**Hand-over after the visit to the national postal operator**

They are tendering for floor-mounted six-axis robot arms that load parcel sorters. Staff do this by hand today, and the post is hard to fill. They want 400 arms a year for four years. Price carries most of the marks, so we should aim to sell below 16,000 euros an arm. The control cabinet is a separate lot.

What the arm must do:
- Carry 12 kg, gripper included, and reach 2.12 m from its main axis to the wrist centre.
- Turn at least 150° to each side, so that one arm serves cages on three sides.
- Move its three main axes at 180°/s or more and the wrist at 330°/s or more.
- Return to a taught point within 0.5 mm.
- Follow its hand 400 mm deep, measured from the tool face, into sorting frames with openings 250 mm wide and 200 mm high.
- Run two shifts a day in paper dust, to IP54.

What it must fit:
- The pedestals are in place, each with four M16 holes on a 300 mm square.
- Grippers have the ISO 9409-1-50-4-M6 face. They need 24 V at 2 A and ten signals from a socket on the arm.
- The cabinet's cable ends in a size 24B heavy-duty connector. That must be the only plug between arm and cabinet.
- Many halls are on upper floors with a small goods lift, so the arm may weigh 280 kg at most.

Safety follows ISO 10218-1. Their inspector also wants the three main axes stopped mechanically if control is lost at full speed with full load.

Their own fitters will do the repairs. They must be able to change any motor with hand tools while the arm stays on its pedestal.

# The design

**What 12 kg at 2.12 m asks of the shoulder**

The worst steady load is the arm stretched level. I split the reach into 160 mm from axis 1 forward to axis 2, 1,050 mm of upper arm, and a forearm of 900 mm whose line lies 155 mm above axis 3. That gives 160 + 1,050 + √(900² + 155²) = 2,123 mm.

The tool face is then 2.08 m from axis 2, so a load centred there brings 12 × 9.81 × 2.08 = 245 Nm. I estimate the moving links at 79 kg with a mean lever of 0.96 m, another 745 Nm. Axis 2 therefore holds about 990 Nm before it accelerates anything.

A 3 kW motor of 9.55 Nm on a cycloidal reducer of 145.6:1 gives 9.55 × 145.6 × 0.85 = 1,180 Nm rated. The 190 Nm left over governs every link beyond the shoulder. Each kilogram at the elbow costs 10.3 Nm, so 18 kg more there would use it all. Iron weighs 2.6 times as much as aluminium at equal walls. The upper arm, elbow, forearm and wrist body are therefore aluminium A356. The base and turret don't load axis 2 and can be iron, which is cheap and stiff. The turret is ductile, because it carries the stop buffers of axis 2 on cast lugs.

I consider putting motor 3 down at the shoulder with a rod up to the elbow. The motor weighs 6.5 kg, so this saves 6.5 × 9.81 × 1.05 = 67 Nm, or 7%. It adds a rod, a lever and pivots whose play counts against the 0.5 mm. Motor 3 stays on the elbow.

**Getting the cables through a turning base**

A motor standing on axis 1 would be the simplest drive, but then the cables must go round the outside. For 300° of swing round a drum 334 mm across, that means 870 mm of loose cable sweeping past the cages. I use a hollow reducer instead and set the motor 112 mm aside. Its pinion of 26 teeth drives a centre gear of 86, ahead of 36.75:1 in the reducer, 121.6:1 in all. This gives 920 Nm rated and 2,450 Nm peak.

The gear pair has 0.16 mm of play at 86 mm radius. Divided by 36.75, that is 0.11 mm at full reach. A planetary gearbox with 3 arcminutes of play would alone give 1.9 mm there, so axes 1 to 3 all get cycloidal reducers. Their built-in main bearings carry the links.

A steel tube with a 48 mm bore stands in the middle. It keeps the grease in and passes a 32 mm bundle. Fourteen cables rise through it, and four of them end at the turret's motors. The rest loop to the upper arm, where an earth wire ends, and on to the elbow, on the side away from the motors, in closed conduit. Between the loops they run inside the arm.

**A forearm that fits the sorting frame**

The 250 by 200 mm opening decides the wrist. Driving axes 5 and 6 from the elbow through nested shafts and bevel gears would make the wrist smallest, but it couples the axes and adds gears. A 200 W motor weighs only 1.3 kg. At the wrist centre it costs axis 2 1.3 × 9.81 × 1.96 = 25 Nm, which I can afford. Motor 6 sits in the tilting body, straight behind its strain-wave reducer. Motor 5 lies crosswise in the fork, 201 mm behind its axis, and drives by belt. Motor 4, of 400 W, stays in the elbow. Its belt leaves the middle of axis 4 open for two cables.

| Axis | Drive, rated | What it holds |
|---|---|---|
| 3 | 412 Nm (reducer's limit) | about 260 Nm |
| 4 | 1.27 × 80 × 0.7 = 71 Nm | 22 Nm of load allowed |
| 5 | 33 Nm (reducer's limit) | 22 Nm of load allowed |
| 6 | 21 Nm (reducer's limit) | 9.8 Nm of load allowed |

The wrist body hangs between two cheeks, on the reducer at one side and a hollow trunnion at the other. Motor 6's cable lies coiled inside the trunnion, so none of the arm's own cables hangs outside the wrist.

Apart from its side covers, the forearm is two castings joined at a flange. The eight screws at its root are driven from inside, through the open front of the rear piece.

**Stopping it when control is lost**

On axis 1 a 26 mm pin of alloy steel under the turret meets a steel block on the base. In a runaway the block's tongue bends and is then replaced. Axis 2 has single-use aluminium buffers that take 45 kN × 56 mm = 2,520 J. At 146 mm from the axis this is 6,600 Nm. Even if all of it reached the upper arm's waist, with a section modulus of roughly 120 cm³, the stress would be 55 MPa. Axis 3 has smaller buffers, 20 kN × 19 mm = 380 J.

A motor that keeps pushing sets these strokes. On axis 2 the arm, its load and the rotor bring an estimated 1,130 J, their weight 990 Nm × 56 / 146 = 380 J and peak torque 2,300 Nm × 56 / 146 = 882 J, 2,392 J in all. A stroke of 32 mm would do without the push, but with it would fall 414 J short. On axis 3 an estimated 197 J, at most 260 Nm × 19 / 138 = 36 J of weight and 1,030 Nm × 19 / 138 = 142 J of push make 375 J, and 12 mm would fall 69 J short. Against such short buffers these cost 10° of swing at each end of axis 2, and 3° and 6° at the ends of axis 3, because the links must still stop clear of the turret.

Axis 1 misses this need. At full speed its tongue bends 46° to take the 1,440 J of the turning arm alone. A motor that keeps pushing adds 2,450 Nm / 0.168 m = 14.6 kN all the way, so the tongue bends further and the pin could slip past it. A thicker tongue would also load the pin and the block's dowels harder, and the pin bears only 90 kN. Before release tongue, pin and dowels must be worked out together for the push, which the model doesn't have yet.

**Making 400 a year for the price**

A die for a metre-long arm would have to pay for itself over 1,600 castings, and every link would need its own. The links are sand cast instead and milled only where something fits. That asks for draft, cored hollows and 3 mm of stock on machined faces. Flat covers are laser cut. Shafts, gear blanks and pulleys are turned. Motors, reducers, bearings, seals and belts are bought, and only four motor types serve six axes.

**Assembly and repair**

The axis 1 gearing is bolted to the turret on the bench, and the group is lowered onto the base. Motors 1 and 2, reducer 2 and the upper arm follow. The elbow is built separately, then come the forearm and wrist. The main loom, with its plugs already on, is drawn in from elbow to base, so every hole on its way is 48 mm or more. Split grommets close round it afterwards.

Motors 1 to 3 are bare and unbolt from outside. Motors 4 and 5 are under covers. Motor 6 comes out forwards together with the wrist end, after the tool flange and reducer. Its plug is undone first, through the trunnion. The arm must be slung before motor 2 or 3 comes off, because the brake leaves with the motor. The brakes of axes 4 and 5 leave with theirs too, so first the gripper comes off and the wrist is left hanging straight down.

**Check against the brief**

- **12 kg:** met only while the load's centre lies within 187 mm of the wrist centre, which is 72 mm in front of the tool face, and within 83 mm of axis 6. Axis 2 holds 84% of its rated torque at full reach, so the arm is slow there.
- **Reach 2.12 m:** met, 2,123 mm.
- **Swing ±150°:** met, ±170°.
- **Speeds:** met for single axes with light loads, at 200°/s for the main ones and 370°/s or more in the wrist. With the full load it is to be tested: at full reach, axis 2 would need 990 Nm × 3.5 rad/s / 0.85 = 4.1 kW from a 3 kW motor. Not all at once: the planner holds axis 1 to 12 rad/s². It also keeps axis 1's share of top speed, times that of axis 2 or 3, under a quarter. This protects the main bearing from tilt. Even 180°/s takes 3.7 kW on axis 2, and the motor can exceed its 3 kW only briefly. If the test shows that it can't do so for a whole lift, motor 2 must be larger, which costs more and gives its buffers more to stop.
- **0.5 mm:** to be tested.
- **Frame opening:** met with the wrist straight and the forearm level across. The part that enters is 180 by 134 mm, which leaves 35 mm at each side and 33 mm above and below. Rolled about axis 4 it is 194 mm across its corners. That leaves 3 mm a side, too little for the gripper's line.
- **IP54 and two shifts:** to be tested. The cable in axis 1 is the one to watch: 170° over 505 mm is 340° a metre, and up to 530° if the straight part takes all the twist. I specify cable for 540°. The floor cover's 5 mm weep hole is still open, though IP5X must keep out even a 1 mm wire, so it has to get a filter plug.
- **Mechanical stops:** provided on all three axes. On axes 2 and 3 it isn't shown that they are large enough if the motor keeps pushing: the sums above leave only 5% and 1%, on estimated energies. Before release these must be worked out from the final weights and rotor inertias, and the buffers made larger if the margin doesn't hold. On axis 1 the need is missed, as the block isn't sized for that push. All are to be tested, axis 1 once its block is worked out. The buffers and the block are replaced after a runaway. ISO 10218-1 is to be assessed together with the cabinet, which holds the stop circuit.
- **280 kg:** met on an estimate of 250 kg.
- **Pedestal, tool face, cabinet connector:** met, with four 18 mm holes on a 300 mm square, four M6 threads on a 50 mm circle, and one size 24B socket for all lines.
- **Gripper supply:** met, at a socket on the elbow with 12 pins, two for 24 V at 2 A and ten for signals. The gripper's own line runs along the outside of the forearm and takes some of the room in the frame.
- **Motor changes on the pedestal:** met by the layout, with a sling for motors 2 and 3.
- **16,000 euros:** not costed. Sand castings, flat covers and repeated motors serve it. Drives, castings and assembly must be priced before we tender.

Other weak spots remain. The 22 Nm allowed at axis 5 puts the centre of a full 12 kg no more than 72 mm in front of the tool face, so longer loads must be lighter. The brief grants no such relief, so this stays open: the buyer has yet to tell us where the centre of gripper and parcel lies. If it is further out, axis 5 needs a larger motor and reducer. The conduit loops beside the shoulder and elbow can be struck, and need a guard or a zone that the planner keeps clear. Some folded poses would hit the turret, and the controller must bar them. A few thick places in the castings have no chill on them, and I will section the first ones.

design.py (build123d, millimetres) builds the pieces and their assembly, and ends with product, the parts list, where each made piece names the folder of its shop programs. Its other words: bodies: what moves as one, the first standing still; joins: how the copies of a body hold; joints: a tree, each at 0 in the pose drawn; couples: gears, screws, belts and cables; cables: drawn only; order: each copy with the way it comes from, and how far; show: about six seconds of the product at work; stands: false if it is held, hung or bolted down; mounted: what a wall, door or bench holds; yearly: how many are made in a year; spec: the ratings, loads, sizes and flows of such a product; drives: what moves each axis; tools: tool points with their payload; unit: two parts of one bought reducer or screw; tolerances: datums, sizes and fits that matter, by piece. Part 1 of 5:

FILE: design.py
"""Six-axis industrial robot arm: 12 kg payload, 2.12 m to the wrist centre."""

import functools
import math
from typing import NamedTuple

from build123d import *


# ---------------------------------------------------------------- axes and pose
SHOULDER_X, SHOULDER_Z = -160, 500  # axis 2 from axis 1 and from the floor
UPPER_ARM = 1050  # axis 2 to axis 3
RISE = 155  # axis 3 to axis 4
FOREARM = 900  # axis 3 to the wrist centre, along axis 4
HAND = 115  # wrist centre to the tool flange's face
LEAN, DROOP = 8, 20
SHOULDER_RANGE, ELBOW_RANGE = (-75, 140), (-82, 174)  # the elbow stops before the wrist folds into the turret

# ---------------------------------------------------------------- shop sizes
STOCK = 3  # on cast faces that are machined
DRAFT = 1.5
LEAD = 0.5  # lead-in chamfer
PLAY = 0.04  # off a spigot that slips into an H7 bore
WIDE_PLAY = 0.15  # off a milled spigot
SLIP = 0.08  # on a milled bore over 100 across that takes a reducer's carrier; pilots that centre a gear mesh have none
FLOAT = 0.3  # end play of a bearing ring that slides in its seat
TIGHT = 0.06  # on a seat that is pressed in: twice its bore's tolerance
SNUG = 0.03  # off the bore of a bearing seat or a dowel hole that grips
DOWEL_SLIP = 0.03  # on a reamed hole that slips over a pressed dowel far from its pilot or its twin
DOWEL_TRUE, PILOT_TRUE = 0.02, 0.05  # position zones: of a dowel hole or a turned pilot, of a milled pilot
CORD, GLAND_WIDE, GLAND_DEEP = 2, 3.2, 2.7  # O-ring and the recess at a pilot's mouth: 20% squeeze
FACE_GLAND_WIDE, FACE_GLAND_DEEP = 2.5, 1.55  # its groove in a flat face: 22% squeeze
PITCH = {3: 0.5, 4: 0.7, 5: 0.8, 6: 1, 8: 1.25, 10: 1.5, 12: 1.75}
CLEAR = {3: 3.4, 4: 4.5, 5: 5.5, 6: 6.6, 8: 9, 10: 11, 12: 13.5}
HEAD = {3: (5.5, 2.5), 4: (7, 3), 5: (8.5, 4), 6: (10, 5), 8: (13, 6), 10: (16, 8), 12: (18, 10)}  # ISO 4762: across, key
SHEET, PLATE_THICK = 3, 6  # covers; plates that carry threads
HARNESS_HOLE, CONDUIT_D, CONDUIT_BORE = 50, 34.5, 29  # the holes on the main loom's way pass its modules (37 across corners) and its NW 29 conduits
FITTING_SIZE, FITTING_THICK, FITTING_LONG, FITTING_FLOOR, FITTING_PITCH = 60, 6, 20, 7, 47  # the flanges that seal the conduits' ends
BUSH_COLLAR, BUSH_DEEP, BUSH_GRIP = 4, 9, 0.4  # a sealing bush has a hole for each cable, so much under its size
TUBE_BUSH_BORE, FORK_BUSH_HOLE, FORK_BUSH_BORE = 42, 72, 19
TURRET_BUSH_HOLE, BUNDLE_D, TRUNK_D, HYBRID_D = 60, 32, 22, 7  # all cables in axis 1; those in the upper arm; the one cable of a wrist motor
SPREAD = 1.12  # the cables lie so much further apart in bushes and conduits than in the clips
ZERO_D, ZERO_DEEP, ZERO_PIN, ZERO_SLOT = 4, 7, (8, 16), 6  # holes, pins and slots that the calibration gauges line up across each joint

# ---------------------------------------------------------------- base
FOOT, FOOT_TOP, FOOT_RELIEF, FOOT_PAD, FOOT_CORNER = 370, 25, 8, 88, 26
ANCHORS, ANCHOR_HOLE = 300, 18  # four M16 anchors
DRUM_D, DRUM_TOP, DRUM_WALL = 334, 205, 13
STEP_D, STEP_TOP, NECK_D, NECK_BORE, NECK_TOP = 294, 215, 270, 254, 247
BOX_REAR, BOX_WIDE, BOX_TOP, BOX_BLEND = 243, 200, 200, 24
WINDOW_WIDE, WINDOW_LOW, WINDOW_HIGH = 156, 46, 178
FLOOR_D, FLOOR_SEAT = 340, 10  # the cover under the drum
DECK_LOW, DECK_SEAT, DECK_TOP = 165, 190, 195
TUBE_D, TUBE_SEAT, TUBE_COLLAR, TUBE_BORE, TUBE_TOP = 55, 56, 60, 48, 362
DRAIN_X, DRAIN_Y, DRAIN_Z, SUMP_D = -12.5, 39, 178, 88  # the grease outlet of axis 1 runs between two deck bolts
BASE_CLIP_X, BASE_CLIP_Z, SWEEP_R = 146, 66, 80  # the harness sweeps from axis 1 to a clip that the connector plate carries
CARRIER_Z, CARRIER_HIGH, CARRIER_FOOT, CARRIER_STEP = 103, 16, 54, 205  # its foot lies between socket and board
# The dog meets a pad on the block's tongue 0.4 degrees past each end of axis 1. The tongue holds the drive's peak (15 kN) without yielding.
# At full speed and reach (1440 J, with the rotor) it bends 46 degrees at 1800 N m and is then renewed; its 65 kN at most are under what dog (90 kN) and dowels (100 kN) bear.
STOP_R, DOG_D, DOG_LONG, DOG_SHANK, DOG_SEAT = 168, 26, 38, 25, 34
BLOCK_FRONT, BLOCK_BODY, BLOCK_REAR, BLOCK_WIDE, BLOCK_HIGH, TONGUE = 154, 208, 240, 82, 40, 20
STOP_PAD, BLOCK_DOWEL = (28, 26, 5), (12, 40)
SOCKET_Z, BOARD_Y, BOARD_Z, BATTERY_Y = 76, -20, 140, 54  # on the connector plate
BOARD_LONG, BOARD_WIDE, BOARD_THICK, STANDOFF = 100, 56, 1.6, 12

# ---------------------------------------------------------------- turret
TURRET_LOW, RIM_D, RIM_TOP, BODY_D, BODY_TOP = 252, 326, 280, 298, 351
MODULE, PINION_TEETH, GEAR_TEETH, BACKLASH = 2, 26, 86, 0.08
MOTOR1_Y, MOTOR1_Z = -MODULE * (PINION_TEETH + GEAR_TEETH) // 2, 368
GEAR_LOW, GEAR_TOP, ROOF = 313, 334, 338
SHOULDER_D, SHOULDER_NEAR, DISH_D, DRUM_FAR = 238, -12, 208, 100
MOTOR_FACE = -60  # flanges of motors 2 and 3
REDUCER2_Y, REDUCER3_Y, HUB_FACE = 55, 62, 110
BOWL = [(284, -2, 142), (350, -52, 135), (400, -110, 120), (450, -155, 110)]  # z, centre x, radius
LUG_X, LUG_Z, LUG_FACE = 80, 274, 162
STACK_D, STACK_TOP = 80, 476  # the stack over axis 1, in whose mouth the harness is gripped
DISH_BACK, DISH_RIB_WIDE, DISH_RIB_HIGH = 15, 32, 11  # the floor of the grease room, and the ribs on it that feed the corners of motor 2's pad
PORT_THREAD, PORT_COLLAR = 16, (21, 3)  # the filler plug on the shoulder drum
# Axis 2: the arm's block meets a crush buffer, which is renewed after a runaway. Stretched, with 12 kg and at full speed, arm and rotor bring 1130 J; over the stroke their weight adds 380, and a motor that keeps pushing 882.
# The buffer takes 2520 J at 45 kN, in 22 degrees: 6600 N m, under the 7840 that the main bearing of axis 1 bears in an emergency. Peak torque and weight (23 kN) leave it whole.
CRUSH_D, CRUSH_LONG, CRUSH_STROKE, CRUSH_STUD, CRUSH_R, CRUSH_Y, CRUSH_OVERRUN = 36, 88, 56, (10, 12), 146, 112, 2  # its face lies so many degrees past the range
CRUSH_LUG, CRUSH_DRAFT = 100, 1.1  # the cast lug behind it runs into the turret's body
# Axis 3: the block presses a crush buffer squarely against a cast abutment. The buffer limits the force on the casting, and is renewed after a runaway.
BUFFER_D, BUFFER_HIGH, BUFFER_STROKE, BUFFER_STUD, BUFFER_R, BUFFER_Y = 30, 32, 19, (8, 10), 138, 118.5
ABUTMENT_FROM, ABUTMENT_TO, ABUTMENT_TOP, OVERRUN = 48, (96, 86), 122, 1  # beside the block's middle line, front and rear; the buffer is met so many degrees past the range
BRACKET_X, BRACKET_Z, BRACKET_END, BRACKET_RISE, BRACKET_WIDE, BRACKET_THICK = LUG_X, 292, 205, 41, 62, 5  # on the far lug, under the arm's overrun

# ---------------------------------------------------------------- upper arm
ARM_FACE, ARM_PARTING, ARM_WALL = 140, 150, 9
ARM_ROWS = [(0, 108, 216), (150, 95, 245), (300, 77, 262), (450, 65, 269), (600, 61, 266), (750, 62, 253), (900, 69, 229), (1050, 76, 194)]  # along, half width, far face
ARM_HOLES, ARM_HOLE_D = (325, 585), 54
HUBS = ((0, 112, 224, 152), (UPPER_ARM, 80, 202, 112))  # along, radius, far face, opening
HUB_FLOOR = 132
STOP_FROM, STOP_TO, STOP_WIDE, STOP_TIP, STOP_SLOPE = 123, 162, 46, 97, 21
STOP_SPAN = 24  # degrees between the flanks of the shoulder's block, which are radial so that they meet the crush buffers squarely
HATCH_AT, HATCH_SIZE, HATCH_CORNER, HATCH_RIM, HATCH_FACE = 455, (66, 152), 20, 14, 270  # the hand opening in the far side
RIB_EDGE, RIB_WIDE = 34, 28  # inside the walls beside it
LEDGE_EDGE, LEDGE_Y, LEDGE_THICK, CLIP_PITCH = 10, 222, 14, 90  # under it, for two clips and the earth lug

# ---------------------------------------------------------------- elbow
ELBOW_D, ELBOW_NEAR, SCOOP_D, SCOOP_FLOOR = 200, -38, 178, -25
HOUSING_FRONT, HOUSING_LOW, HOUSING_TOP, HOUSING_HALF, HOUSING_WALL = -168, 60, 272, 92, 8
SEAM_X, SEAM_SLOPE = 32, 50  # the rear cover's joint face
SEAM_HALF = 138
DOME = [(0, 138, 138, 92), (14, 134, 137, 90), (30, 120, 130, 83), (45, 96, 114, 70), (57, 62, 86, 50), (64, 24, 50, 25)]  # height, up, down, half width
SNOUT_D, SNOUT_FACE = 166, -250
BULKHEAD = -165
BELT4_CENTRES, MOTOR4_X = 65, -110
ENTRY_X, ENTRY_Z, ENTRY_FACE = -118, 172, 97
USER_X, USER_Z, USER_FACE = -16, 160, -108
MOTOR3_BUSH, MOTOR3_SLOT, MOTOR3_LEADS = (-71.5, 0), (28, 38, 5), ((9, 0, 7), (5, 0, -7))  # the slot passes the angled plugs of motor 3 (26 x 31)
COUPLING_AT, COUPLING_SIZE, COUPLING_EARS = (10, -42, 126), (22, 44, 30), [(-21, -8), (-21, 8)]  # the wrist harness parts here
WRIST_PLUG_D, WRIST_PLUG_LONG, WRIST_PLUG_THREAD = 19, 34, (15, 7)  # one passes the guard tube beside the cable of the other

# ---------------------------------------------------------------- forearm and wrist
ROOT, SEAM = -252, -508
HALF_HIGH, CHEEK, HALF_WIDE, FACET = 64, 70, 90, 31
TUBE_ROWS = [(-244, 83, 46), (-318, 82, 50), (-385, 64, 73), (-516, 64, 73)]  # along, half height, half width of the top
FOREARM_WALL, RIM, GAP, CROTCH = 7, 12, 49, -775
COVER_PITCH, COVER_SCREW_R = 98, 57.5
BELT5_CENTRES, MOTOR5_Y, REDUCER5_Y, TRUNNION_Y = 201, 52, 58, -60
COIL_R, COIL_TURNS, COIL_Y = 27, 3.25, -74  # motor 6's cable in the trunnion, with the wrist straight
BARREL_D, BARREL_HALF, NOSE, NOSE_SPIGOT, SKIRT = 124, 47, 62, 87, 10
END_D, END_FLOOR, END_FRONT = 92, 74, 88
FLANGE_D, FLANGE_BORE, FLANGE_PCD, FLANGE_THICK = 63, 31.5, 50, 12  # ISO 9409-1-50-4-M6
BELT_PITCH, SMALL_TEETH, LARGE_TEETH, BELT_WIDE, BELT_LINE = 5, 25, 40, 9, 0.57  # HTD 5M
GROOVE_DEEP, GROOVE_R, GROOVE_FLANK, GROOVE_TIP = 2.16, 1.6, 7, 0.48  # the HTD 5M groove: round floor, flared flanks, rounded tips
PULLEY_WIDE, PULLEY_RIM, PULLEY_FLANGE = 13, 1.5, 66


def sin(degrees):
    return math.sin(math.radians(degrees))


def cos(degrees):
    return math.cos(math.radians(degrees))


def tan(degrees):
    return math.tan(math.radians(degrees))


def facing(way, x=0, y=0, z=0):
    """The plane through a point that looks along one of the axes; on upright ones the second coordinate is the height."""
    out, right = {"+X": ((1, 0, 0), (0, 1, 0)), "-X": ((-1, 0, 0), (0, -1, 0)), "+Y": ((0, 1, 0), (-1, 0, 0)),
                  "-Y": ((0, -1, 0), (1, 0, 0)), "+Z": ((0, 0, 1), (1, 0, 0)), "-Z": ((0, 0, -1), (1, 0, 0))}[way]
    return Plane((x, y, z), right, out)


def ring(count, across, start=0):
    return [(across / 2 * cos(start + 360 * k / count), across / 2 * sin(start + 360 * k / count)) for k in range(count)]


def grid(u, v):
    return [(u / 2, v / 2), (-u / 2, v / 2), (-u / 2, -v / 2), (u / 2, -v / 2)]


def oblong(u0, u1, v0, v1, r=0):
    return [(u0, v0, r), (u1, v0, r), (u1, v1, r), (u0, v1, r)]


CENTRE = [(0, 0)]
ELBOW_X, ELBOW_Z = SHOULDER_X + UPPER_ARM * sin(LEAN), SHOULDER_Z + UPPER_ARM * cos(LEAN)
GROUND = Location()
ARM = Location((SHOULDER_X, 0, SHOULDER_Z), (0, LEAN, 0))
ELBOW = Location((ELBOW_X, 0, ELBOW_Z))
FORE = ELBOW * Location((0, 0, RISE))
WRIST = FORE * Location((-FOREARM, 0, 0), (0, -DROOP, 0))
HOUSING_MID = (HOUSING_LOW + HOUSING_TOP) / 2
SEAM_PLANE = Plane((SEAM_X, 0, HOUSING_MID), (0, 1, 0), (sin(SEAM_SLOPE), 0, cos(SEAM_SLOPE)))
MOTOR5_X = -FOREARM + BELT5_CENTRES


# ---------------------------------------------------------------- machined features
class Holes(NamedTuple):
    """Holes into the face `on`. kind: drill (through), blind, ream, tap (blind) or tap through; sink: a counterbore's diameter and depth."""
    on: Plane
    at: list
    d: float
    depth: float
    kind: str = "drill"
    sink: tuple = None
    fine: float = None
    passage: float = None  # a grease port is drilled on to this depth

    @property
    def pitch(self):
        return self.fine or PITCH[self.d]

    @property
    def drill(self):
        return round(self.d - self.pitch + 0.001, 1) if "tap" in self.kind else self.d

    @property
    def drilled(self):
        return self.passage or (self.depth + 3 * self.pitch if self.kind == "tap" else self.depth)

    def places(self, down=0):
        return [self.on.location * Location((u, v, -down)) for u, v in self.at]

    def threads(self):
        return [{"male": False, "d": self.d, "pitch": self.pitch, "from": list(a.position), "to": list(b.position)} for a, b in zip(self.places(), self.places(self.depth))]


class Seat(NamedTuple):
    """Bores in line, widest first: (diameter, depth) or, where something fits, (diameter, depth, lead-in). Depth 0 only faces."""
    on: Plane
    steps: list
    above: float = 2 * STOCK + 1


class Flat(NamedTuple):
    """A face milled down to `on` within u0, u1, v0, v1; with `spigot` (diameter, height) a round one stays standing on it."""
    on: Plane
    bounds: tuple
    above: float = 2 * STOCK + 1
    corner: float = 0
    spigot: tuple = None


class Gland(NamedTuple):
    """The groove for an O-ring of this bore, in the face `on`."""
    on: Plane
    ring: float

    @property
    def d(self):
        return self.ring + GLAND_WIDE / 2


def bore_for(spigot):
    return spigot + SLIP if spigot > 100 else spigot


def sealed(pilot, depth, floor=0):
    """The steps of an H7 pilot bore with an O-ring recess at its mouth."""
    return [(pilot + GLAND_WIDE, floor + GLAND_DEEP, 0.3), (pilot, floor + depth, 0.3)]


def zero_hole(on, deep=ZERO_DEEP):
    return Holes(on, CENTRE, ZERO_D, deep, "ream")


def zero_slot(x0, x1, z=0):
    return Flat(facing("-Y", y=-SNOUT_D / 2 - 1, z=z), (x0, x1, -ZERO_SLOT / 2, ZERO_SLOT / 2), corner=2.5)


class Clip(NamedTuple):
    """A rubber-lined P-clip that grips `bore`. Its screw is at the origin, and its loop lies along x on the -y side."""
    bore: float
    screw: int
    wide: float
    wall: float = 2.5
    tab: float = 2

    @property
    def aside(self):
        return self.high + HEAD[self.screw][0] / 2 + 1.5

    @property
    def high(self):
        return self.bore / 2 + self.wall


BASE_CLIP, ARM_CLIP, WRIST_CLIP = Clip(BUNDLE_D - 1, 6, 15), Clip(TRUNK_D - 1, 6, 15), Clip(HYBRID_D, 4, 9)  # 1 under the packed bundles
FITTING_SCREWS = grid(FITTING_PITCH, FITTING_PITCH)


def outline(plane, corners):
    """A sketch through corners (u, v), or (u, v, r) with a radius r, or a chamfer if r is negative."""
    with BuildSketch() as sketch:
        Polygon(*[c[:2] for c in corners], align=None)
        for u, v, r in [c for c in corners if len(c) > 2 and c[2]]:
            corner = sketch.vertices().sort_by_distance((u, v, 0))[0]
            fillet(corner, r) if r > 0 else chamfer(corner, -r)
    return plane * sketch.sketch


def disc(plane, d, at=(0, 0)):
    with BuildSketch(plane) as sketch:
        with Locations(at):
            Circle(d / 2)
    return sketch.sketch


def turn(profile, on=Plane.XY, mode=Mode.ADD):
    """Revolves corners (diameter, z[, radius]) about the normal of `on`."""
    section = Plane(on.origin, on.x_dir, -on.y_dir)
    revolve(outline(section, [(d / 2, *rest) for d, *rest in profile]), Axis(on.origin, on.z_dir), mode=mode)


def pulled(corners, y0, y1, edge=0, draft=DRAFT):
    """A cast body with the outline (x, z) at y0 that narrows toward y1, where its edge is rounded."""
    side = facing("+Y" if y1 > y0 else "-Y", y=y0)
    with BuildPart() as body:
        extrude(outline(side, [(x * side.x_dir.X, *rest) for x, *rest in corners]), abs(y1 - y0), taper=draft)
        if edge:
            fillet(body.faces().sort_by(Axis(side.origin, side.z_dir))[-1].edges(), edge)
    return body.part


def both_ways(corners, near, far, edge=0, draft=DRAFT, parting=0):
    """The same on both sides of the parting."""
    with BuildPart() as body:
        add([pulled(corners, parting, near, edge, draft), pulled(corners, parting, far, edge, draft)])
    return body.part


def post(x, z, d, y0, y1, mode=Mode.ADD):
    """A round cast boss along y, d across at its tip y1."""
    high = abs(y1 - y0)
    turn([(0, 0), (d + 2 * high * tan(DRAFT), 0), (d, high, 2), (0, high)], facing("+Y" if y1 > y0 else "-Y", x, y0, z), mode)


def cutters(f):
    """The solids that one machined feature takes away."""
    with BuildPart() as tool:
        if isinstance(f, Holes):
            mouth = [(f.sink[0], STOCK + 1), (f.sink[0], -f.sink[1]), (f.d, -f.sink[1])] if f.sink else [(f.d, 1)]
            point = [(f.drill, -f.depth), (f.drill, -f.drilled), (0, -f.drilled - f.drill / 2 / tan(59))] if f.kind == "tap" else [(0, -f.depth - (f.kind == "blind") * f.d / 2 / tan(59))]
            turn([(0, mouth[0][1]), *mouth, (f.d, -f.depth), *point])
        elif isinstance(f, Seat):
            profile, level = [(0, f.above)], f.above
            for d, depth, *lead in f.steps:
                if lead and level == f.above:
                    profile += [(d + 2 * lead[0], level), (d + 2 * lead[0], 0), (d, -lead[0])]
                else:
                    profile += [(d + 2 * lead[0], level), (d, level - lead[0])] if lead else [(d, level)]
                profile, level = profile + [(d, -depth)], -depth
            turn(profile + [(0, level)], f.on)
        elif isinstance(f, Gland):
            turn(oblong(f.d - FACE_GLAND_WIDE, f.d + FACE_GLAND_WIDE, -FACE_GLAND_DEEP, 1), f.on)
        else:
            extrude(outline(f.on, oblong(*f.bounds, f.corner)), f.above, dir=f.on.z_dir)
            if f.spigot:
                turn([(0, 0), (f.spigot[0], 0), (*f.spigot, -LEAD), (0, f.spigot[1])], f.on, Mode.SUBTRACT)
    return [tool.part.moved(place) for place in f.places()] if isinstance(f, Holes) else [tool.part]


def machine(*features):
    """Cuts flats and seats, then holes, from the part that is being built."""
    for kinds in ((Flat, Seat), (Holes, Gland)):
        if tools := [tool for f in features if isinstance(f, kinds) for tool in cutters(f)]:
            add(tools, mode=Mode.SUBTRACT)


# ---------------------------------------------------------------- bought drives
class Motor(NamedTuple):
    """An AC servo motor. Its flange's face is z = 0, the shaft points to +z and the sockets to +x."""
    name: str
    size: float
    diagonal: float
    ends: tuple  # flange, stator, brake and encoder cap end this far behind the face
    cap: float
    pilot: tuple
    pcd: float
    bolt: int
    shaft: tuple  # diameter, shoulder, length, key, thread in its end
    sockets: tuple  # power and encoder: place behind the face, height over the axis, thread; or one flat socket, without a thread, for both
    grams: tuple  # stator, rotor, brake, encoder

    @property
    def flat(self):
        return len(self.sockets) == 1

    def holes(self):
        return ring(4, self.pcd, 45)

    def socket(self, k):
        behind, high, _ = self.sockets[k]
        return Plane((high, 0, -behind), (0, 0, 1), (1, 0, 0))


SERVO = "AC servo motor {}, 3000 rpm rated and {} at most, {} N m rated, {} N m peak, with shaft seal, 24 V brake of {} N m and 23-bit absolute encoder"
MOTOR_130 = Motor(SERVO.format("130 frame 3 kW", 5000, 9.55, 28.6, 16), 130, 168, (14, 138, 182, 220), 92, (110, 6), 145, 8, (22, 10, 55, 6, 8), ((116, 70, 23), (201, 64, 16)), (7300, 2900, 1900, 400))
MOTOR_100 = Motor(SERVO.format("100 frame 1.5 kW", 5000, 4.77, 14.3, 8), 100, 134, (12, 122, 164, 200), 88, (95, 6), 115, 8, (19, 10, 45, 6, 6), ((100, 55, 23), (182, 52, 16)), (3700, 1400, 1100, 300))
MOTOR_400 = Motor(SERVO.format("60 frame 400 W", 6000, 1.27, 3.8, 1.5), 60, 78, (10, 82, 106, 125), 54, (50, 3), 70, 5, (14, 8, 30, 5, 5), ((66, 30, None),), (850, 350, 400, 100))
MOTOR_200 = Motor(SERVO.format("60 frame 200 W", 6000, 0.64, 1.9, 1.5), 60, 78, (10, 62, 86, 105), 54, (50, 3), 70, 5, (14, 8, 30, 5, 5), ((46, 30, None),), (560, 240, 400, 100))

MOTOR1_ON = Plane((0, MOTOR1_Y, MOTOR1_Z), (0, -1, 0), (0, 0, -1))
MOTOR2_ON = Plane((SHOULDER_X, MOTOR_FACE, SHOULDER_Z), (0, 0, -1), (0, 1, 0))
MOTOR3_ON = Plane((0, MOTOR_FACE, 0), (-1, 0, 0), (0, 1, 0))
MOTOR4_ON = Plane((MOTOR4_X, 0, RISE + BELT4_CENTRES), (0, 0, -1), (-1, 0, 0))
MOTOR5_ON = Plane((MOTOR5_X, MOTOR5_Y, 0), (1, 0, 0), (0, 1, 0))
MOTOR6_ON = Plane((-NOSE, 0, 0), (0, -1, 0), (-1, 0, 0))


class Reducer(NamedTuple):
    """A reducer with its own main bearing. The case's mounting face is z = 0 and the output looks to +z."""
    name: str
    ratio: float
    case: list  # (diameter, from, to), rear first
    output: tuple  # diameter, from, to, bore
    bolts: tuple  # in the case: circle, thread
    taps: tuple  # in the output: circle, thread, depth
    dowel: list
    grams: tuple  # case, output, input


REDUCER_1 = Reducer("hollow cycloidal reducer size 120C, 36.75:1, 1176 N m, tilt 3920 N m, with angular-contact main bearings and oil seal", 36.75, [(200, -12, 0), (250, 0, 20), (200, 20, 55)], (176, -10, 62, 62), (ring(14, 233), 10), (ring(9, 144), 12, 20), [(-72, 0)], (8400, 12600, 2100))
REDUCER_2 = Reducer("cycloidal reducer size 125N, 145.61:1, 1225 N m, with angular-contact main bearings and oil seal", 145.61, [(186, -22, 0), (221, 0, 25), (186, 25, 48)], (160, -20, 55, 27), (ring(16, 204, 11.25), 10), (ring(12, 120, 15), 12, 20), [(0, 60)], (5000, 8400, 500))
REDUCER_3 = Reducer("cycloidal reducer size 42N, 121:1, 412 N m, with angular-contact main bearings and oil seal", 121, [(130, -16, 0), (162, 0, 20), (130, 20, 41)], (114, -14, 48, 23), (ring(12, 147, 15), 8), (ring(9, 86, 90), 10, 16), [(0, -43)], (2500, 3800, 350))
REDUCER_4 = Reducer("hollow strain wave reducer size 32, 50:1, 76 N m, with crossed roller bearing and two input bearings, sealed", 50, [(100, -6, 0), (142, 0, 15), (118, 15, 38)], (100, 2, 43, 31), (ring(12, 130, 15), 5), (ring(8, 56, 22.5), 6, 13), [(0, 28)], (1400, 1200, 500))
REDUCER_5 = Reducer("high-torque hat-type strain wave reducer size 20, full length, 90 x 29, 50:1, 33 N m, 73 N m peak, simple unit with crossed roller bearing and input shaft", 50,
                    [(90, -10, 0), (78, 0, 10)], (70, 2, 19, 50), (ring(12, 84), 3), (ring(12, 62, 15), 3, 7), [(0, 31)], (390, 280, 200))
REDUCER_6 = Reducer("strain wave reducer size 17, 50:1, 21 N m, with crossed roller bearing, sealed", 50, [(79, 0, 20), (62, 20, 27)], (54, 18, 31, 18), (ring(8, 70.5, 22.5), 4), (ring(8, 44, 22.5), 4, 8), [(0, -22)], (430, 170, 80))

REDUCER1_ON = facing("-Z", z=TURRET_LOW)
REDUCER2_ON = facing("+Y", SHOULDER_X, REDUCER2_Y, SHOULDER_Z)
REDUCER3_ON = facing("+Y", y=REDUCER3_Y)
REDUCER4_ON = facing("-X", BULKHEAD, 0, RISE)
REDUCER5_ON = facing("-Y", -FOREARM, REDUCER5_Y)
REDUCER6_ON = facing("-X", -END_FLOOR)
CARRIER_RINGS = {1: 95, 2: 95, 3: 60}  # O-rings between each carrier's bore and its bolts
WASHER = {3: (3.2, 7, 0.5), 5: (5.3, 10, 1), 6: (6.4, 12, 1.6), 10: (10.5, 20, 2), 12: (13, 24, 2.5)}  # ISO 7089
DOWEL_D, DOWEL_LONG, SMALL_DOWEL_D, SMALL_DOWEL_LONG, WRIST_DOWEL_D, WRIST_DOWEL_LONG = 8, 20, 5, 12, 3, 8
WRIST_DOWEL_GRIP = 0.02  # off the through holes that hold the wrist's dowels
HOOD, HOOD_SCREWS, HOOD_OUTLET = (28, 18, 8), [(-10.5, 0), (10.5, 0)], 13  # the flat plug of the small motors
MOTOR_PLATE, PLATE_SCREWS = (62, 100), grid(82, 30)


# ================================================================ base
BLOCK_SCREWS, BLOCK_DOWELS = ([((BLOCK_BODY + BLOCK_REAR) / 2, side * y) for side in (-1, 1)] for y in (12, 30))
BLOCK_SEAT = BOX_TOP + 1
PLATE_MID = (WINDOW_LOW + WINDOW_HIGH) / 2
PLATE_HOLES = grid(174, 150) + [(87, 0), (-87, 0), (0, 75), (0, -75)]
BASE = {
    "pads": Flat(facing("-Z"), (-FOOT / 2 - 2, FOOT / 2 + 2, -FOOT / 2 - 2, FOOT / 2 + 2)),
    "anchors": Holes(facing("+Z", z=FOOT_TOP), grid(ANCHORS, ANCHORS), ANCHOR_HOLE, FOOT_TOP + 1, sink=(32, 2)),
    "foot dowels": Holes(facing("-Z"), [(-120, -168), (-120, 168)], 10, FOOT_TOP + 1, "ream"),
    "floor seat": Seat(facing("-Z"), [(FLOOR_D, FLOOR_SEAT)]),
    "floor taps": Holes(facing("-Z", z=FLOOR_SEAT), ring(6, FLOOR_D - 14), 5, 9, "tap"),
    "deck": Seat(facing("-Z", z=DECK_LOW), [(186, 0), (TUBE_SEAT, DECK_TOP - DECK_LOW, 1)]),
    "deck bolts": Holes(facing("-Z", z=DECK_LOW), REDUCER_1.taps[0], CLEAR[12], DECK_TOP - DECK_LOW),
    "neck": Seat(facing("+Z", z=NECK_TOP), [(NECK_D + 6, 0), (NECK_BORE, NECK_TOP - DECK_TOP - 1, LEAD), (bore_for(REDUCER_1.output[0]), NECK_TOP - DECK_SEAT, LEAD)]),
    "sump": Seat(facing("+Z", z=DECK_SEAT), [(SUMP_D, 2)], 0.5),
    "gland": Gland(facing("+Z", z=DECK_SEAT), CARRIER_RINGS[1]),
    "dowel": Holes(facing("+Z", z=DECK_SEAT), REDUCER_1.dowel, DOWEL_D + DOWEL_SLIP, DOWEL_LONG / 2 + 1, "ream"),
    "block seat": Flat(facing("+Z", z=BLOCK_SEAT), (BLOCK_FRONT - 3, BOX_REAR + 20, -BLOCK_WIDE / 2 - 14, BLOCK_WIDE / 2 + 14), corner=10),
    "block taps": Holes(facing("+Z", z=BLOCK_SEAT), BLOCK_SCREWS, 12, 29, "tap through"),
    "block dowels": Holes(facing("+Z", z=BLOCK_SEAT), BLOCK_DOWELS, BLOCK_DOWEL[0] - SNUG, BLOCK_DOWEL[1] / 2 + 1, "ream"),
    "sump hole": Holes(facing("+Z", z=DECK_SEAT - 2), [(DRAIN_X, DRAIN_Y)], 5, DECK_SEAT - 4 - DRAIN_Z, "blind"),
    "grease outlet": Holes(facing("+Y", DRAIN_X, DRUM_D / 2 - 1, DRAIN_Z), CENTRE, 10, 12, "tap", fine=1, passage=DRUM_D / 2 - 2 - DRAIN_Y),
    "well drain": Holes(facing("+Y", 30, DRUM_D / 2 - 3, DECK_TOP - 1), CENTRE, 8, 46, "blind"),
    "earth tap": Holes(facing("-Z", z=DECK_LOW), [(46, 0)], 5, 11, "tap"),
    "zero pin": Holes(facing("-X", -NECK_D / 2, 0, NECK_TOP - 11), CENTRE, ZERO_PIN[0] - 0.02, 9, "ream"),  # in line with the dog at the zero of axis 1
    "rear": Flat(facing("+X", BOX_REAR, 0, PLATE_MID), (-BOX_WIDE / 2 - 6, BOX_WIDE / 2 + 6, FOOT_TOP - PLATE_MID - 3, BOX_TOP - PLATE_MID + 8), 9),
    "rear taps": Holes(facing("+X", BOX_REAR, 0, PLATE_MID), PLATE_HOLES, 5, 12, "tap"),
}


@functools.cache
def base_skin():
    half, pad = BOX_WIDE / 2, BLOCK_WIDE / 2 + 6
    with BuildPart() as skin:
        turn([(0, FOOT_TOP), (DRUM_D + 26, FOOT_TOP), (DRUM_D + 6, FOOT_TOP + 1, 9), (DRUM_D - 3, DRUM_TOP, 9), (STEP_D, DRUM_TOP), (STEP_D - 1, STEP_TOP, 3),
              (NECK_D + 1, STEP_TOP, 3), (NECK_D - 1, NECK_TOP + STOCK), (0, NECK_TOP + STOCK)])
        extrude(outline(facing("+X"), [(-half - 3, FOOT_TOP), (half + 3, FOOT_TOP), (half - 1, BOX_TOP, 8), (1 - half, BOX_TOP, 8)]), BOX_REAR + 10)
        blend = [(95, half + 38), (132, half + 2.5, BOX_BLEND), (170, half + 2.5)]  # from the drum into the box
        extrude(outline(facing("+Z", z=FOOT_TOP), [*[(u, -v, *r) for u, v, *r in blend], *blend[::-1]]), BOX_TOP - FOOT_TOP - 7, taper=1.35)
        extrude(outline(facing("+Z", z=BOX_TOP), oblong(BLOCK_BODY - 14, BOX_REAR + 1, -pad, pad, 5)), 1 + STOCK, taper=10)
        split(bisect_by=Plane((BOX_REAR + 2 * STOCK, 0, FOOT_TOP), z_dir=(1, 0, tan(1.2))), keep=Keep.BOTTOM)
        extrude(outline(facing("-Z", z=FOOT_TOP), oblong(-FOOT / 2, FOOT / 2, -FOOT / 2, FOOT / 2, FOOT_CORNER)), FOOT_TOP - FOOT_RELIEF, taper=DRAFT)
        for x, y in grid(FOOT - FOOT_PAD - 2, FOOT - FOOT_PAD - 2):
            corners = oblong(x - FOOT_PAD / 2, x + FOOT_PAD / 2, y - FOOT_PAD / 2, y + FOOT_PAD / 2, FOOT_CORNER - 1)
            extrude(outline(facing("-Z", z=FOOT_RELIEF), corners), FOOT_RELIEF + STOCK, taper=3)
    return skin.part


@functools.cache
def base_room():
    """Drum, connector box, cable bore and the reducer's well"""
    inside, half = DRUM_D - 2 * DRUM_WALL, BOX_WIDE / 2 - 12
    with BuildPart() as room:
        turn([(0, -30), (inside + 2, -30), (inside + 6, FOOT_TOP), (inside - 2, DECK_LOW + 12, 12), (196, DECK_LOW + 12, 6), (172, DECK_LOW - STOCK, 3), (TUBE_SEAT - 6, DECK_LOW - STOCK),
              (TUBE_SEAT - 6, DECK_SEAT + STOCK), (166, DECK_SEAT + STOCK), (170, DECK_TOP + 4), (NECK_BORE - 9, DECK_TOP + 4, 4), (NECK_BORE - 6, NECK_TOP + STOCK),
              (NECK_BORE - 10, NECK_TOP + 25), (0, NECK_TOP + 25)])
        extrude(outline(facing("+X", 100), oblong(-half, half, FOOT_TOP + 12, WINDOW_HIGH - 4, 10)), BOX_REAR - 122)
        extrude(outline(facing("+X", 200), oblong(-WINDOW_WIDE / 2, WINDOW_WIDE / 2, WINDOW_LOW, WINDOW_HIGH - 5, 12)), BOX_REAR + 20 - 200)
        extrude(outline(facing("+Y", DRAIN_X, 80, DRAIN_Z), oblong(-11, 11, -11, 11, 6)), 82, mode=Mode.SUBTRACT)  # rib round the grease outlet
    return room.part


def make_base():
    with BuildPart() as base:
        add(base_skin())
        add(base_room(), mode=Mode.SUBTRACT)
        machine(*BASE.values())
    return base.part


# ================================================================ turret
def stop_planes(x, z, limits, start=0):
    """For each end of a joint's range: the plane whose x runs through the arm's block as it meets the buffer, and the side on which that stands."""
    angles = [(start + limit + way * OVERRUN, -way) for limit, way in zip(limits, (-1, 1))]
    return [(Plane((x, 0, z), (-sin(angle), 0, cos(angle)), (0, 1, 0)), side) for angle, side in angles]


def buffer_seat(plane, side):
    """The abutment's face, parallel to the block's flank."""
    flank = Vector(BUFFER_R, side * (STOP_WIDE / 2 + (BUFFER_Y - STOP_TIP) * tan(STOP_SLOPE)), BUFFER_Y)
    return Plane(plane.location * Plane(flank, (1, 0, 0), (0, -side * cos(STOP_SLOPE), sin(STOP_SLOPE))).offset(-BUFFER_HIGH).location)


def buffer_taps(stops):
    return {f"{end} buffer tap": Holes(buffer_seat(*stop), CENTRE, BUFFER_STUD[0], BUFFER_STUD[1] + 3, "tap") for end, stop in zip(("first", "second"), stops)}


def abutment(plane, side, back):
    flare = ABUTMENT_TOP * tan(1.1)
    half = BUFFER_D / 2 + 1 + flare
    with BuildPart() as lug:
        extrude(outline(plane, oblong(BUFFER_R - half, BUFFER_R + half, *sorted((side * (ABUTMENT_FROM - flare), side * (back + flare))), 6)), ABUTMENT_TOP, taper=1.1)
        split(bisect_by=buffer_seat(plane, side), keep=Keep.BOTTOM)
    return lug.part


def crush_seat(limit, way):
    """The face of a crush buffer's lug. The buffer lies along the chord that the block runs through as it crushes it; y is toward the arm."""
    first = limit + way * (CRUSH_OVERRUN + STOP_SPAN / 2)
    middle = first + way * math.degrees(CRUSH_STROKE / CRUSH_R) / 2
    cap = Vector(SHOULDER_X - CRUSH_R * sin(first), CRUSH_Y, SHOULDER_Z + CRUSH_R * cos(first))
    out = Vector(way * cos(middle), tan(CRUSH_DRAFT), way * sin(middle))
    return Plane(cap, Vector(0, 1, 0).cross(out), out).offset(-CRUSH_LONG)


def crush_lug(seat):
    half, root = CRUSH_D / 2 + 0.5, CRUSH_Y - 6
    foot = half + (root + half) * tan(CRUSH_DRAFT)
    with BuildPart() as lug:
        extrude(outline(seat, [(-foot, -root), (foot, -root), (half, half, 14), (-half, half, 14)]), CRUSH_LUG, dir=-seat.z_dir)
    return lug.part


CRUSH_SEATS, ELBOW_STOPS = [crush_seat(*end) for end in zip(SHOULDER_RANGE, (-1, 1))], stop_planes(0, 0, ELBOW_RANGE, 180)
BRACKET_FOOT, BRACKET_BEND, BRACKET_CORNER = 143, 5, 7
BRACKET_SCREWS = [(BRACKET_X + dx, BRACKET_FOOT + 9) for dx in (-11, 11)]
GEAR_BEARING, TUBE_SEAL = (70, 90, 10), (TUBE_D, 72, 8)  # 6814 and its lip seal
TUBE_SEAL_LOW = ROOF + GEAR_BEARING[2] + 3
PORT_ANGLE, PORT_Y = 22.5, 44  # the drum's port lies between two of the reducer's screws


def in_drum(across, y):
    return SHOULDER_X - across / 2 * cos(PORT_ANGLE), y, SHOULDER_Z + across / 2 * sin(PORT_ANGLE)


TURRET = {
    "underside": Flat(facing("-Z", z=TURRET_LOW), (-200, 180, -180, 180), 9),
    "reducer 1": Seat(facing("-Z", z=TURRET_LOW), sealed(REDUCER_1.case[0][0], 15)),
    "reducer 1 taps": Holes(facing("-Z", z=TURRET_LOW), REDUCER_1.bolts[0], 10, 18, "tap"),
    "dog seat": Seat(facing("-Z", -STOP_R, 0, TURRET_LOW), [(DOG_SHANK, DOG_SEAT + 2, 1)]),
    "gear bearing": Seat(facing("-Z", z=ROOF), [(112, 0), (GEAR_BEARING[1], GEAR_BEARING[2] + FLOAT, LEAD), (GEAR_BEARING[1] - 7, TUBE_SEAL_LOW - ROOF),
                                                (TUBE_SEAL[1], TUBE_SEAL_LOW + TUBE_SEAL[2] - ROOF, 1), (TURRET_BUSH_HOLE + 2 * STOCK, TUBE_TOP + 4 - ROOF)]),
    "motor 1 pad": Flat(facing("+Z", z=MOTOR1_Z), (-88, 100, -195, -42), 9, 25),
    "motor 1": Seat(facing("+Z", 0, MOTOR1_Y, MOTOR1_Z), sealed(MOTOR_130.pilot[0], 9)),
    "motor 1 taps": Holes(facing("+Z", 0, MOTOR1_Y, MOTOR1_Z), MOTOR_130.holes(), 8, 18, "tap"),
    "bracket pad": Flat(facing("+Z", z=BRACKET_Z), (BRACKET_X - 24, BRACKET_X + 40, BRACKET_FOOT - 1, LUG_FACE + 4)),
    "bracket taps": Holes(facing("+Z", z=BRACKET_Z), BRACKET_SCREWS, 6, 11, "tap"),
    "reducer 2": Seat(facing("+Y", SHOULDER_X, DRUM_FAR, SHOULDER_Z), [(SHOULDER_D + 4, 0), (223, DRUM_FAR - REDUCER2_Y, LEAD), *sealed(REDUCER_2.case[0][0], 25, DRUM_FAR - REDUCER2_Y)]),
    "reducer 2 taps": Holes(REDUCER2_ON, REDUCER_2.bolts[0], 10, 18, "tap"),
    **{f"{end} buffer tap": Holes(seat, CENTRE, CRUSH_STUD[0], CRUSH_STUD[1] + 3, "tap") for end, seat in zip(("first", "second"), CRUSH_SEATS)},
    "motor 2": Seat(facing("-Y", SHOULDER_X, MOTOR_FACE, SHOULDER_Z), [(190, 0), *sealed(MOTOR_130.pilot[0], 9)]),
    "motor 2 taps": Holes(facing("-Y", SHOULDER_X, MOTOR_FACE, SHOULDER_Z), MOTOR_130.holes(), 8, 18, "tap"),
    "near lugs": Holes(facing("-Y", y=-LUG_FACE), [(-LUG_X, LUG_Z), (LUG_X, LUG_Z)], 10, 15, "tap"),
    "far lugs": Holes(facing("+Y", y=LUG_FACE), [(-LUG_X, LUG_Z), (LUG_X, LUG_Z)], 10, 15, "tap"),
    "drum plug": Holes(Plane(in_drum(SHOULDER_D - 1, PORT_Y), (0, 1, 0), (-cos(PORT_ANGLE), 0, sin(PORT_ANGLE))), CENTRE, PORT_THREAD, 16, "tap", (PORT_COLLAR[0] + 3, 1), fine=1.5, passage=28),
    "dish plug": Holes(facing("-Y", SHOULDER_X, -5, SHOULDER_Z + 83), CENTRE, 10, 21, "tap through", fine=1),
    "gear plugs": Holes(facing("+Z", z=BODY_TOP + 3), [(86, -26), (24, 86)], 10, 20, "tap through", fine=1),
    "pinion plug": Holes(facing("-Y", 32, MOTOR1_Y - 60, 310), CENTRE, 10, 12, "tap", fine=1, passage=40),
    "zero pin": Holes(facing("+Z", SHOULDER_X, 78, SHOULDER_Z + SHOULDER_D / 2 - 1), CENTRE, ZERO_PIN[0] - SNUG, 8, "ream"),
}


@functools.cache
def turret_skin():
    x, z, low = SHOULDER_X, SHOULDER_Z, TURRET_LOW - 2 * STOCK
    with BuildPart() as bowl:  # the neck that carries the shoulder forward
        loft([disc(facing("+Z", z=level), 2 * r, (centre, 0)) for level, centre, r in BOWL])
        extrude(outline(facing("+X", -300), [(-150, 280), (86, 280), (86, 455), (-11, 455), (-13, 418, 50), (-52, 372, 60), (-88, 351, 30), (-150, 346)]), 300, mode=Mode.INTERSECT)
        add(both_ways([(-300, 270), (-40, 270), (-44, 470), (-300, 470)], -160, 160), mode=Mode.INTERSECT)
    with BuildPart() as lug:  # the dog's seat runs out into the rim
        flank = [(-STOP_R - 19, 15, 10), (-150, 50), (-130, 50)]
        extrude(outline(facing("+Z", z=low), [(-STOP_R - 22, 0), *[(u, -v, *r) for u, v, *r in flank], *flank[::-1]]), 50)
        add(both_ways(oblong(-210, -120, low + 1, TURRET_LOW + DOG_SEAT + 1), -60, 60), mode=Mode.INTERSECT)
    with BuildPart() as skin:
        turn([(0, low), (RIM_D, low), (RIM_D, RIM_TOP, 6), (BODY_D, RIM_TOP + 9, 8), (BODY_D, BODY_TOP + 4, 14), (0, BODY_TOP + 4)])
        add(both_ways(oblong(-200, 200, low, BODY_TOP + 2), -170, 170, draft=1.1), mode=Mode.INTERSECT)
        add(bowl.part)
        add(both_ways([(x + 20, z + 100), (x + 28, z + 114), (-46, z + 142, 17), (-29, z + 46, 30), (-6, z + 12, 6), (-38, z + 2, 6), (-38, z - 60), (-60, z - 60)], -10, 12, 4))  # lifting eye and rear web
        add([pulled([(-92, z + 108, 5), (-62, z + 121, 6), (-52, z + 66, 5)], y, 0) for y in (-14, 14)], mode=Mode.SUBTRACT)
        turn([(0, SHOULDER_NEAR), (SHOULDER_D - 1, SHOULDER_NEAR, 5), (SHOULDER_D + 1, 0), (SHOULDER_D - 4, DRUM_FAR + STOCK), (0, DRUM_FAR + STOCK)], facing("+Y", x, 0, z))
        r = DISH_D / 2 + 3
        tray = [(x + r, z + r, r - 0.5), (x - r, z + r, r - 0.5), (x - r, z - 38, 90), (-160, BODY_TOP + 2.5, 40), (-20, BODY_TOP + 2.5, 5), (-20, z - 90, 5), (x + r, z - 40, 30)]
        add(pulled(tray, -140, -1), mode=Mode.SUBTRACT)  # the dish round motor 2 runs out into a tray
        add(pulled(oblong(x - 71, x + 71, z - 71, z + 71, 16), 0, MOTOR_FACE - STOCK))  # motor 2 pad
        add(pulled(oblong(-74, 74, MOTOR1_Z - 34, MOTOR1_Z + 2 * STOCK, 5), 0, MOTOR1_Y - 69, draft=1.1))  # motor 1 pad
        add(pulled(oblong(-58, 58, RIM_TOP, BODY_TOP - 6, 28), 0, MOTOR1_Y - 60, 12, 1.1))  # pinion housing
        add(pulled(oblong(-52, 48, BODY_TOP - 10, MOTOR1_Z + 2 * STOCK, 5), 0, 48, 3, 1.1))  # boss of the cable bore
        turn([(0, BODY_TOP), (STACK_D, BODY_TOP), (STACK_D, STACK_TOP - 1, 3), (0, STACK_TOP + 0.2)])
        add(pulled(oblong(-47, -33, BODY_TOP, z - 45), 0, 24))  # web from the stack to the neck
        add(pulled(oblong(BRACKET_X - 22, BRACKET_X + 22, LUG_Z, BRACKET_Z + 2 * STOCK + 0.5, 4), 0, LUG_FACE - 1, 2, 1.1))  # pad of the harness bracket
        add([both_ways(oblong(u - 20, u + 20, LUG_Z - 21, LUG_Z + 20, 7), -LUG_FACE, LUG_FACE, 3, 1.1) for u in (-LUG_X, LUG_X)])
        add(lug.part)
        add([crush_lug(seat) for seat in CRUSH_SEATS])
        add(pulled([(-75, z - 56), (-40, z - 92), (-50, BODY_TOP), (-110, BODY_TOP)], 0, 84))  # web from the rear lug to the neck
        post(x, z + 83, 18, 0, -5)
    return skin.part


@functools.cache
def turret_room():
    """The gear case of axis 1 and the bore of the stack"""
    with BuildPart() as room:
        turn([(0, TURRET_LOW - 12), (194, TURRET_LOW - 12), (194, 284, 6), (264, 284, 12), (264, ROOF, 12), (112, ROOF, 2), (104, ROOF - STOCK), (83, ROOF - STOCK), (82, ROOF + 8), (TURRET_BUSH_HOLE, ROOF + 8),
              (TURRET_BUSH_HOLE, STACK_TOP + 2), (0, STACK_TOP + 2)])
        turn([(0, 294), (88, 294, 10), (90, 346), (104, 352), (104, MOTOR1_Z + 12), (0, MOTOR1_Z + 12)], facing("+Z", 0, MOTOR1_Y))
        turn([(0, -2), (50, -2), (46, 52, 20), (0, 52)], facing("+Z", -76, 42, ROOF))  # cores out the neck
    return room.part

@functools.cache
def shoulder_room():
    """The grease room and the seat of reducer 2"""
    with BuildPart() as room:
        turn([(0, MOTOR_FACE - 30), (101, MOTOR_FACE - 30), (104, MOTOR_FACE - STOCK), (104, MOTOR_FACE + 8), (116, MOTOR_FACE + 8), (118, DISH_BACK, 8), (179, DISH_BACK, 8), (180, REDUCER2_Y + STOCK), (216, REDUCER2_Y + STOCK, 3), (218, DRUM_FAR + STOCK),
              (215, DRUM_FAR + 30), (0, DRUM_FAR + 30)], facing("+Y", SHOULDER_X, 0, SHOULDER_Z))
        extrude(disc(facing("-Y", *in_drum(REDUCER_2.case[0][0] - 4, PORT_Y + 2)), 16), 24)  # leads the drum's port past the reducer's spigot
        floor = facing("+Y", SHOULDER_X, DISH_BACK, SHOULDER_Z)
        for angle in range(45, 360, 90):  # feed ribs
            extrude(outline(floor.rotated((0, angle, 0)), oblong(68, 98, -DISH_RIB_WIDE / 2, DISH_RIB_WIDE / 2, 6)), DISH_RIB_HIGH, taper=10, mode=Mode.SUBTRACT)
    return room.part


def make_turret():
    with BuildPart() as turret:
        add(turret_skin())
        add([turret_room(), shoulder_room()], mode=Mode.SUBTRACT)
        machine(*TURRET.values())
    return turret.part


# ================================================================ upper arm (z along it, from axis 2)
def arm_section(along, half, far, wall=0):
    lean = tan(2)
    side = [(half - wall - lean * (ARM_PARTING - ARM_FACE), ARM_FACE + wall, 6), (half - wall, ARM_PARTING + wall), (half - wall - lean * (far - ARM_PARTING), far - wall, 30 - wall)]
    return outline(facing("+Z", z=along), side + [(-u, *rest) for u, *rest in side[::-1]])


def hub_cuts(along, radius, far, opening, reducer, o_ring, dowel_slip=0):
    near, cup = facing("-Y", 0, HUB_FACE, along), facing("+Y", 0, far, along)
    return {
        "face": Seat(near.offset(6), [(2 * radius + 8, 0), (bore_for(reducer.output[0]), 6, LEAD), (54, 10)]),
        "gland": Gland(near, o_ring),
        "dowel": Holes(near, reducer.dowel, DOWEL_D + dowel_slip, DOWEL_LONG / 2 + 1, "ream"),
        "bolts": Holes(near, reducer.taps[0], CLEAR[reducer.taps[1]], HUB_FLOOR - HUB_FACE + 1),
        "cover seat": Seat(cup, [(opening + 34, 0)], 30),
        "floor": Seat(facing("+Y", 0, HUB_FLOOR, along), [(opening - 4, 0)]),
        "cover taps": Holes(cup, ring(6, opening + 16), 5, 11.5, "tap"),
        "grease outlet": Holes(facing("+Y", 0, HUB_FLOOR, along), [(20, 0)], 10, HUB_FLOOR - HUB_FACE - 3, "tap through", fine=1),
    }


SHOULDER_HUB, ELBOW_HUB = hub_cuts(*HUBS[0], REDUCER_2, CARRIER_RINGS[2], DOWEL_SLIP), hub_cuts(*HUBS[1], REDUCER_3, CARRIER_RINGS[3])
CORE_HOLES = [Seat(facing("-Y", 0, ARM_FACE, along), [(ARM_HOLE_D, ARM_WALL + 2, LEAD)], 3) for along in ARM_HOLES]
HATCH_ON, LEDGE_ON = facing("+Y", 0, HATCH_FACE, HATCH_AT), facing("+Y", 0, LEDGE_Y, HATCH_AT)
HATCH_SCREWS = [(side * (HATCH_SIZE[0] + HATCH_RIM) / 2, v) for side in (-1, 1) for v in (-56, 0, 56)] + [(0, side * (HATCH_SIZE[1] + HATCH_RIM) / 2) for side in (-1, 1)]
HATCH = {
    "face": Flat(HATCH_ON, (-52, 52, -96, 96)),
    "ledge": Flat(LEDGE_ON, (-30, -4, -63, 63), corner=9),
    "cover taps": Holes(HATCH_ON, HATCH_SCREWS, 5, 9, "tap"),
    "clips": Holes(LEDGE_ON, [(-ARM_CLIP.aside, side * CLIP_PITCH / 2) for side in (-1, 1)], 6, LEDGE_THICK + 0.5, "tap through"),
    "earth": Holes(LEDGE_ON, [(-ARM_CLIP.aside - 1, 20)], 5, LEDGE_THICK + 0.5, "tap through"),
}
ARM_DRAIN = Holes(facing("-Z", 0, ARM_PARTING, -HUBS[0][1]), CENTRE, 10, 13, "tap through", fine=1)  # at the lowest point of the arm's hollow
ARM_ZEROS = [zero_hole(facing("+Z", 0, 118, STOP_TO + 1)), zero_hole(facing("+X", HUBS[1][1] - 1, 120, UPPER_ARM))]


def hatch_outline(grow=0):
    half, long = (size / 2 + grow for size in HATCH_SIZE)
    return oblong(-half, half, HATCH_AT - long, HATCH_AT + long, HATCH_CORNER + grow)


@functools.cache
def arm_skin():
    root = STOP_WIDE / 2 + (ARM_FACE + 2 - STOP_TIP) * tan(STOP_SLOPE)
    with BuildPart() as flare:  # the shoulder hub runs out into the inner face
        turn([(0, HUB_FACE + 4), (220, HUB_FACE + 4), (256, ARM_FACE - 8, 60), (350, ARM_FACE + 1), (0, ARM_FACE + 1)], facing("+Y"))
        add(pulled([(-102, 0), (102, 0), (84, 180), (-84, 180)], ARM_FACE + 2, HUB_FACE, draft=6), mode=Mode.INTERSECT)
    with BuildPart() as skin:
        loft([arm_section(*row) for row in ARM_ROWS])
        for along, radius, far, _ in HUBS:
            d = 2 * radius
            turn([(0, HUB_FACE - 6 - STOCK), (d - 3, HUB_FACE - 6 - STOCK), (d, ARM_PARTING), (d - 4, far + STOCK, radius / 6), (0, far + STOCK)], facing("+Y", z=along))
        add(flare.part)
        inner, outer = STOP_FROM - 1, STOP_TO + 2
        flank = [(along * tan(STOP_SPAN / 2) + (ARM_FACE + 2 - CRUSH_Y) * tan(DRAFT), along, 4) for along in (inner, outer)]
        add(pulled([*flank, *[(-u, v, r) for u, v, r in flank[::-1]]], ARM_FACE + 2, STOP_TIP, 2))  # stop blocks
        z0, z1 = UPPER_ARM - STOP_TO, UPPER_ARM - STOP_FROM
        loft([outline(facing("-Y", y=y), oblong(-half, half, z0 - grow, z1 + grow, 4)) for y, half, grow in ((ARM_FACE + 2, root, 2), (STOP_TIP, STOP_WIDE / 2, 0))])
        add(pulled(hatch_outline(HATCH_RIM + 1), HATCH_FACE - 22, HATCH_FACE + STOCK))
    return skin.part


@functools.cache
def arm_room():
    with BuildPart() as room:
        loft([arm_section(*row, ARM_WALL) for row in ARM_ROWS])
        for along, radius, far, opening in HUBS:
            d = 2 * radius - 24
            extrude(disc(facing("+Y", 0, far - 16, along), 2 * radius), 40, mode=Mode.SUBTRACT)
            turn([(0, HUB_FLOOR + STOCK), (d, HUB_FLOOR + STOCK, 5), (d, far - 16, 8), (opening, far - 16), (opening, far + STOCK),
                  (opening - 3, far + 40), (0, far + 40)], facing("+Y", z=along))
        for along in ARM_HOLES:
            turn([(0, -14), (ARM_HOLE_D - 5, -14), (ARM_HOLE_D - 5, 0), (ARM_HOLE_D - 8, 30), (0, 30)], facing("-Y", 0, ARM_FACE, along))
        add(pulled(hatch_outline(HATCH_RIM + 2), HATCH_FACE - 16, HATCH_FACE), mode=Mode.SUBTRACT)  # rim of the hand opening
        add(pulled(hatch_outline(), HATCH_FACE - 18, HATCH_FACE + 28))
        extrude(outline(LEDGE_ON.offset(STOCK), oblong(-75, -LEDGE_EDGE, -57, 57, 5)), LEDGE_THICK + STOCK, dir=(0, -1, 0), mode=Mode.SUBTRACT)
        for side in (-1, 1):  # ribs that stiffen the walls beside the opening and feed its rim
            extrude(outline(HATCH_ON, oblong(*sorted((side * RIB_EDGE, side * 80)), -RIB_WIDE / 2, RIB_WIDE / 2, 6)), HATCH_FACE - ARM_FACE, dir=(0, -1, 0), mode=Mode.SUBTRACT)
    return room.part


def make_upper_arm():
    with BuildPart() as arm:
        add(arm_skin())
        add(arm_room(), mode=Mode.SUBTRACT)
        machine(*SHOULDER_HUB.values(), *ELBOW_HUB.values(), *CORE_HOLES, *HATCH.values(), ARM_DRAIN, *ARM_ZEROS)
    return arm.part


# ================================================================ elbow housing (origin on axis 3)
def oval(top, bottom, half):
    """A full oval between two points (x, z) of the middle plane, `half` to each side."""
    a, b = Vector(top[0], 0, top[1]), Vector(bottom[0], 0, bottom[1])
    up = (a - b).normalized()
    full = lambda c: math.copysign(abs(c) ** (2 / 3), c)
    with BuildSketch(Plane((a + b) / 2, (0, 1, 0), Vector(0, 1, 0).cross(up))) as sketch:
        with BuildLine():
            turns = [90 * (k // 6) + (0, 8, 25, 45, 65, 82)[k % 6] for k in range(24)]
            points = [(half * full(round(cos(t), 9)), (a - b).length / 2 * full(round(sin(t), 9))) for t in turns]
            add(Edge.make_spline([Vector(p) for p in points], periodic=True, parameters=list(range(25))))
        make_face()
    return sketch.sketch


def on_seam(height, up, down, half):
    """An oval that lies `height` over the rear cover's joint face."""
    top, bottom = (SEAM_PLANE.from_local_coords((0, v, height)) for v in (up, -down))
    return oval((top.X, top.Z), (bottom.X, bottom.Z), half)


def housing_sections(wall, front, under):
    flat = 1 / sin(SEAM_SLOPE)
    return [oval((front, HOUSING_TOP - wall), (front, HOUSING_LOW + wall), HOUSING_HALF - wall), on_seam(-under, SEAM_HALF + under / tan(SEAM_SLOPE) - wall * flat, SEAM_HALF - 1 - wall, HOUSING_HALF - wall)]


SNOUT_BEARING, SNOUT_SEAL = (120, 150, 16), (120, 150, 12)  # 6824 and its lip seal
SNOUT_SEAT, SNOUT_FLOAT = SNOUT_BEARING[2] + SNOUT_SEAL[2] + 2, 1  # reducer 4 locates the forearm: the outer ring slides, and stands clear of the bore's floor
DOME_SCREWS = [(side * u, v) for u, v in ((38, 124), (81, 52), (81, -52), (38, -126)) for side in (1, -1)]
POST_FACE = MOTOR4_X - PLATE_THICK
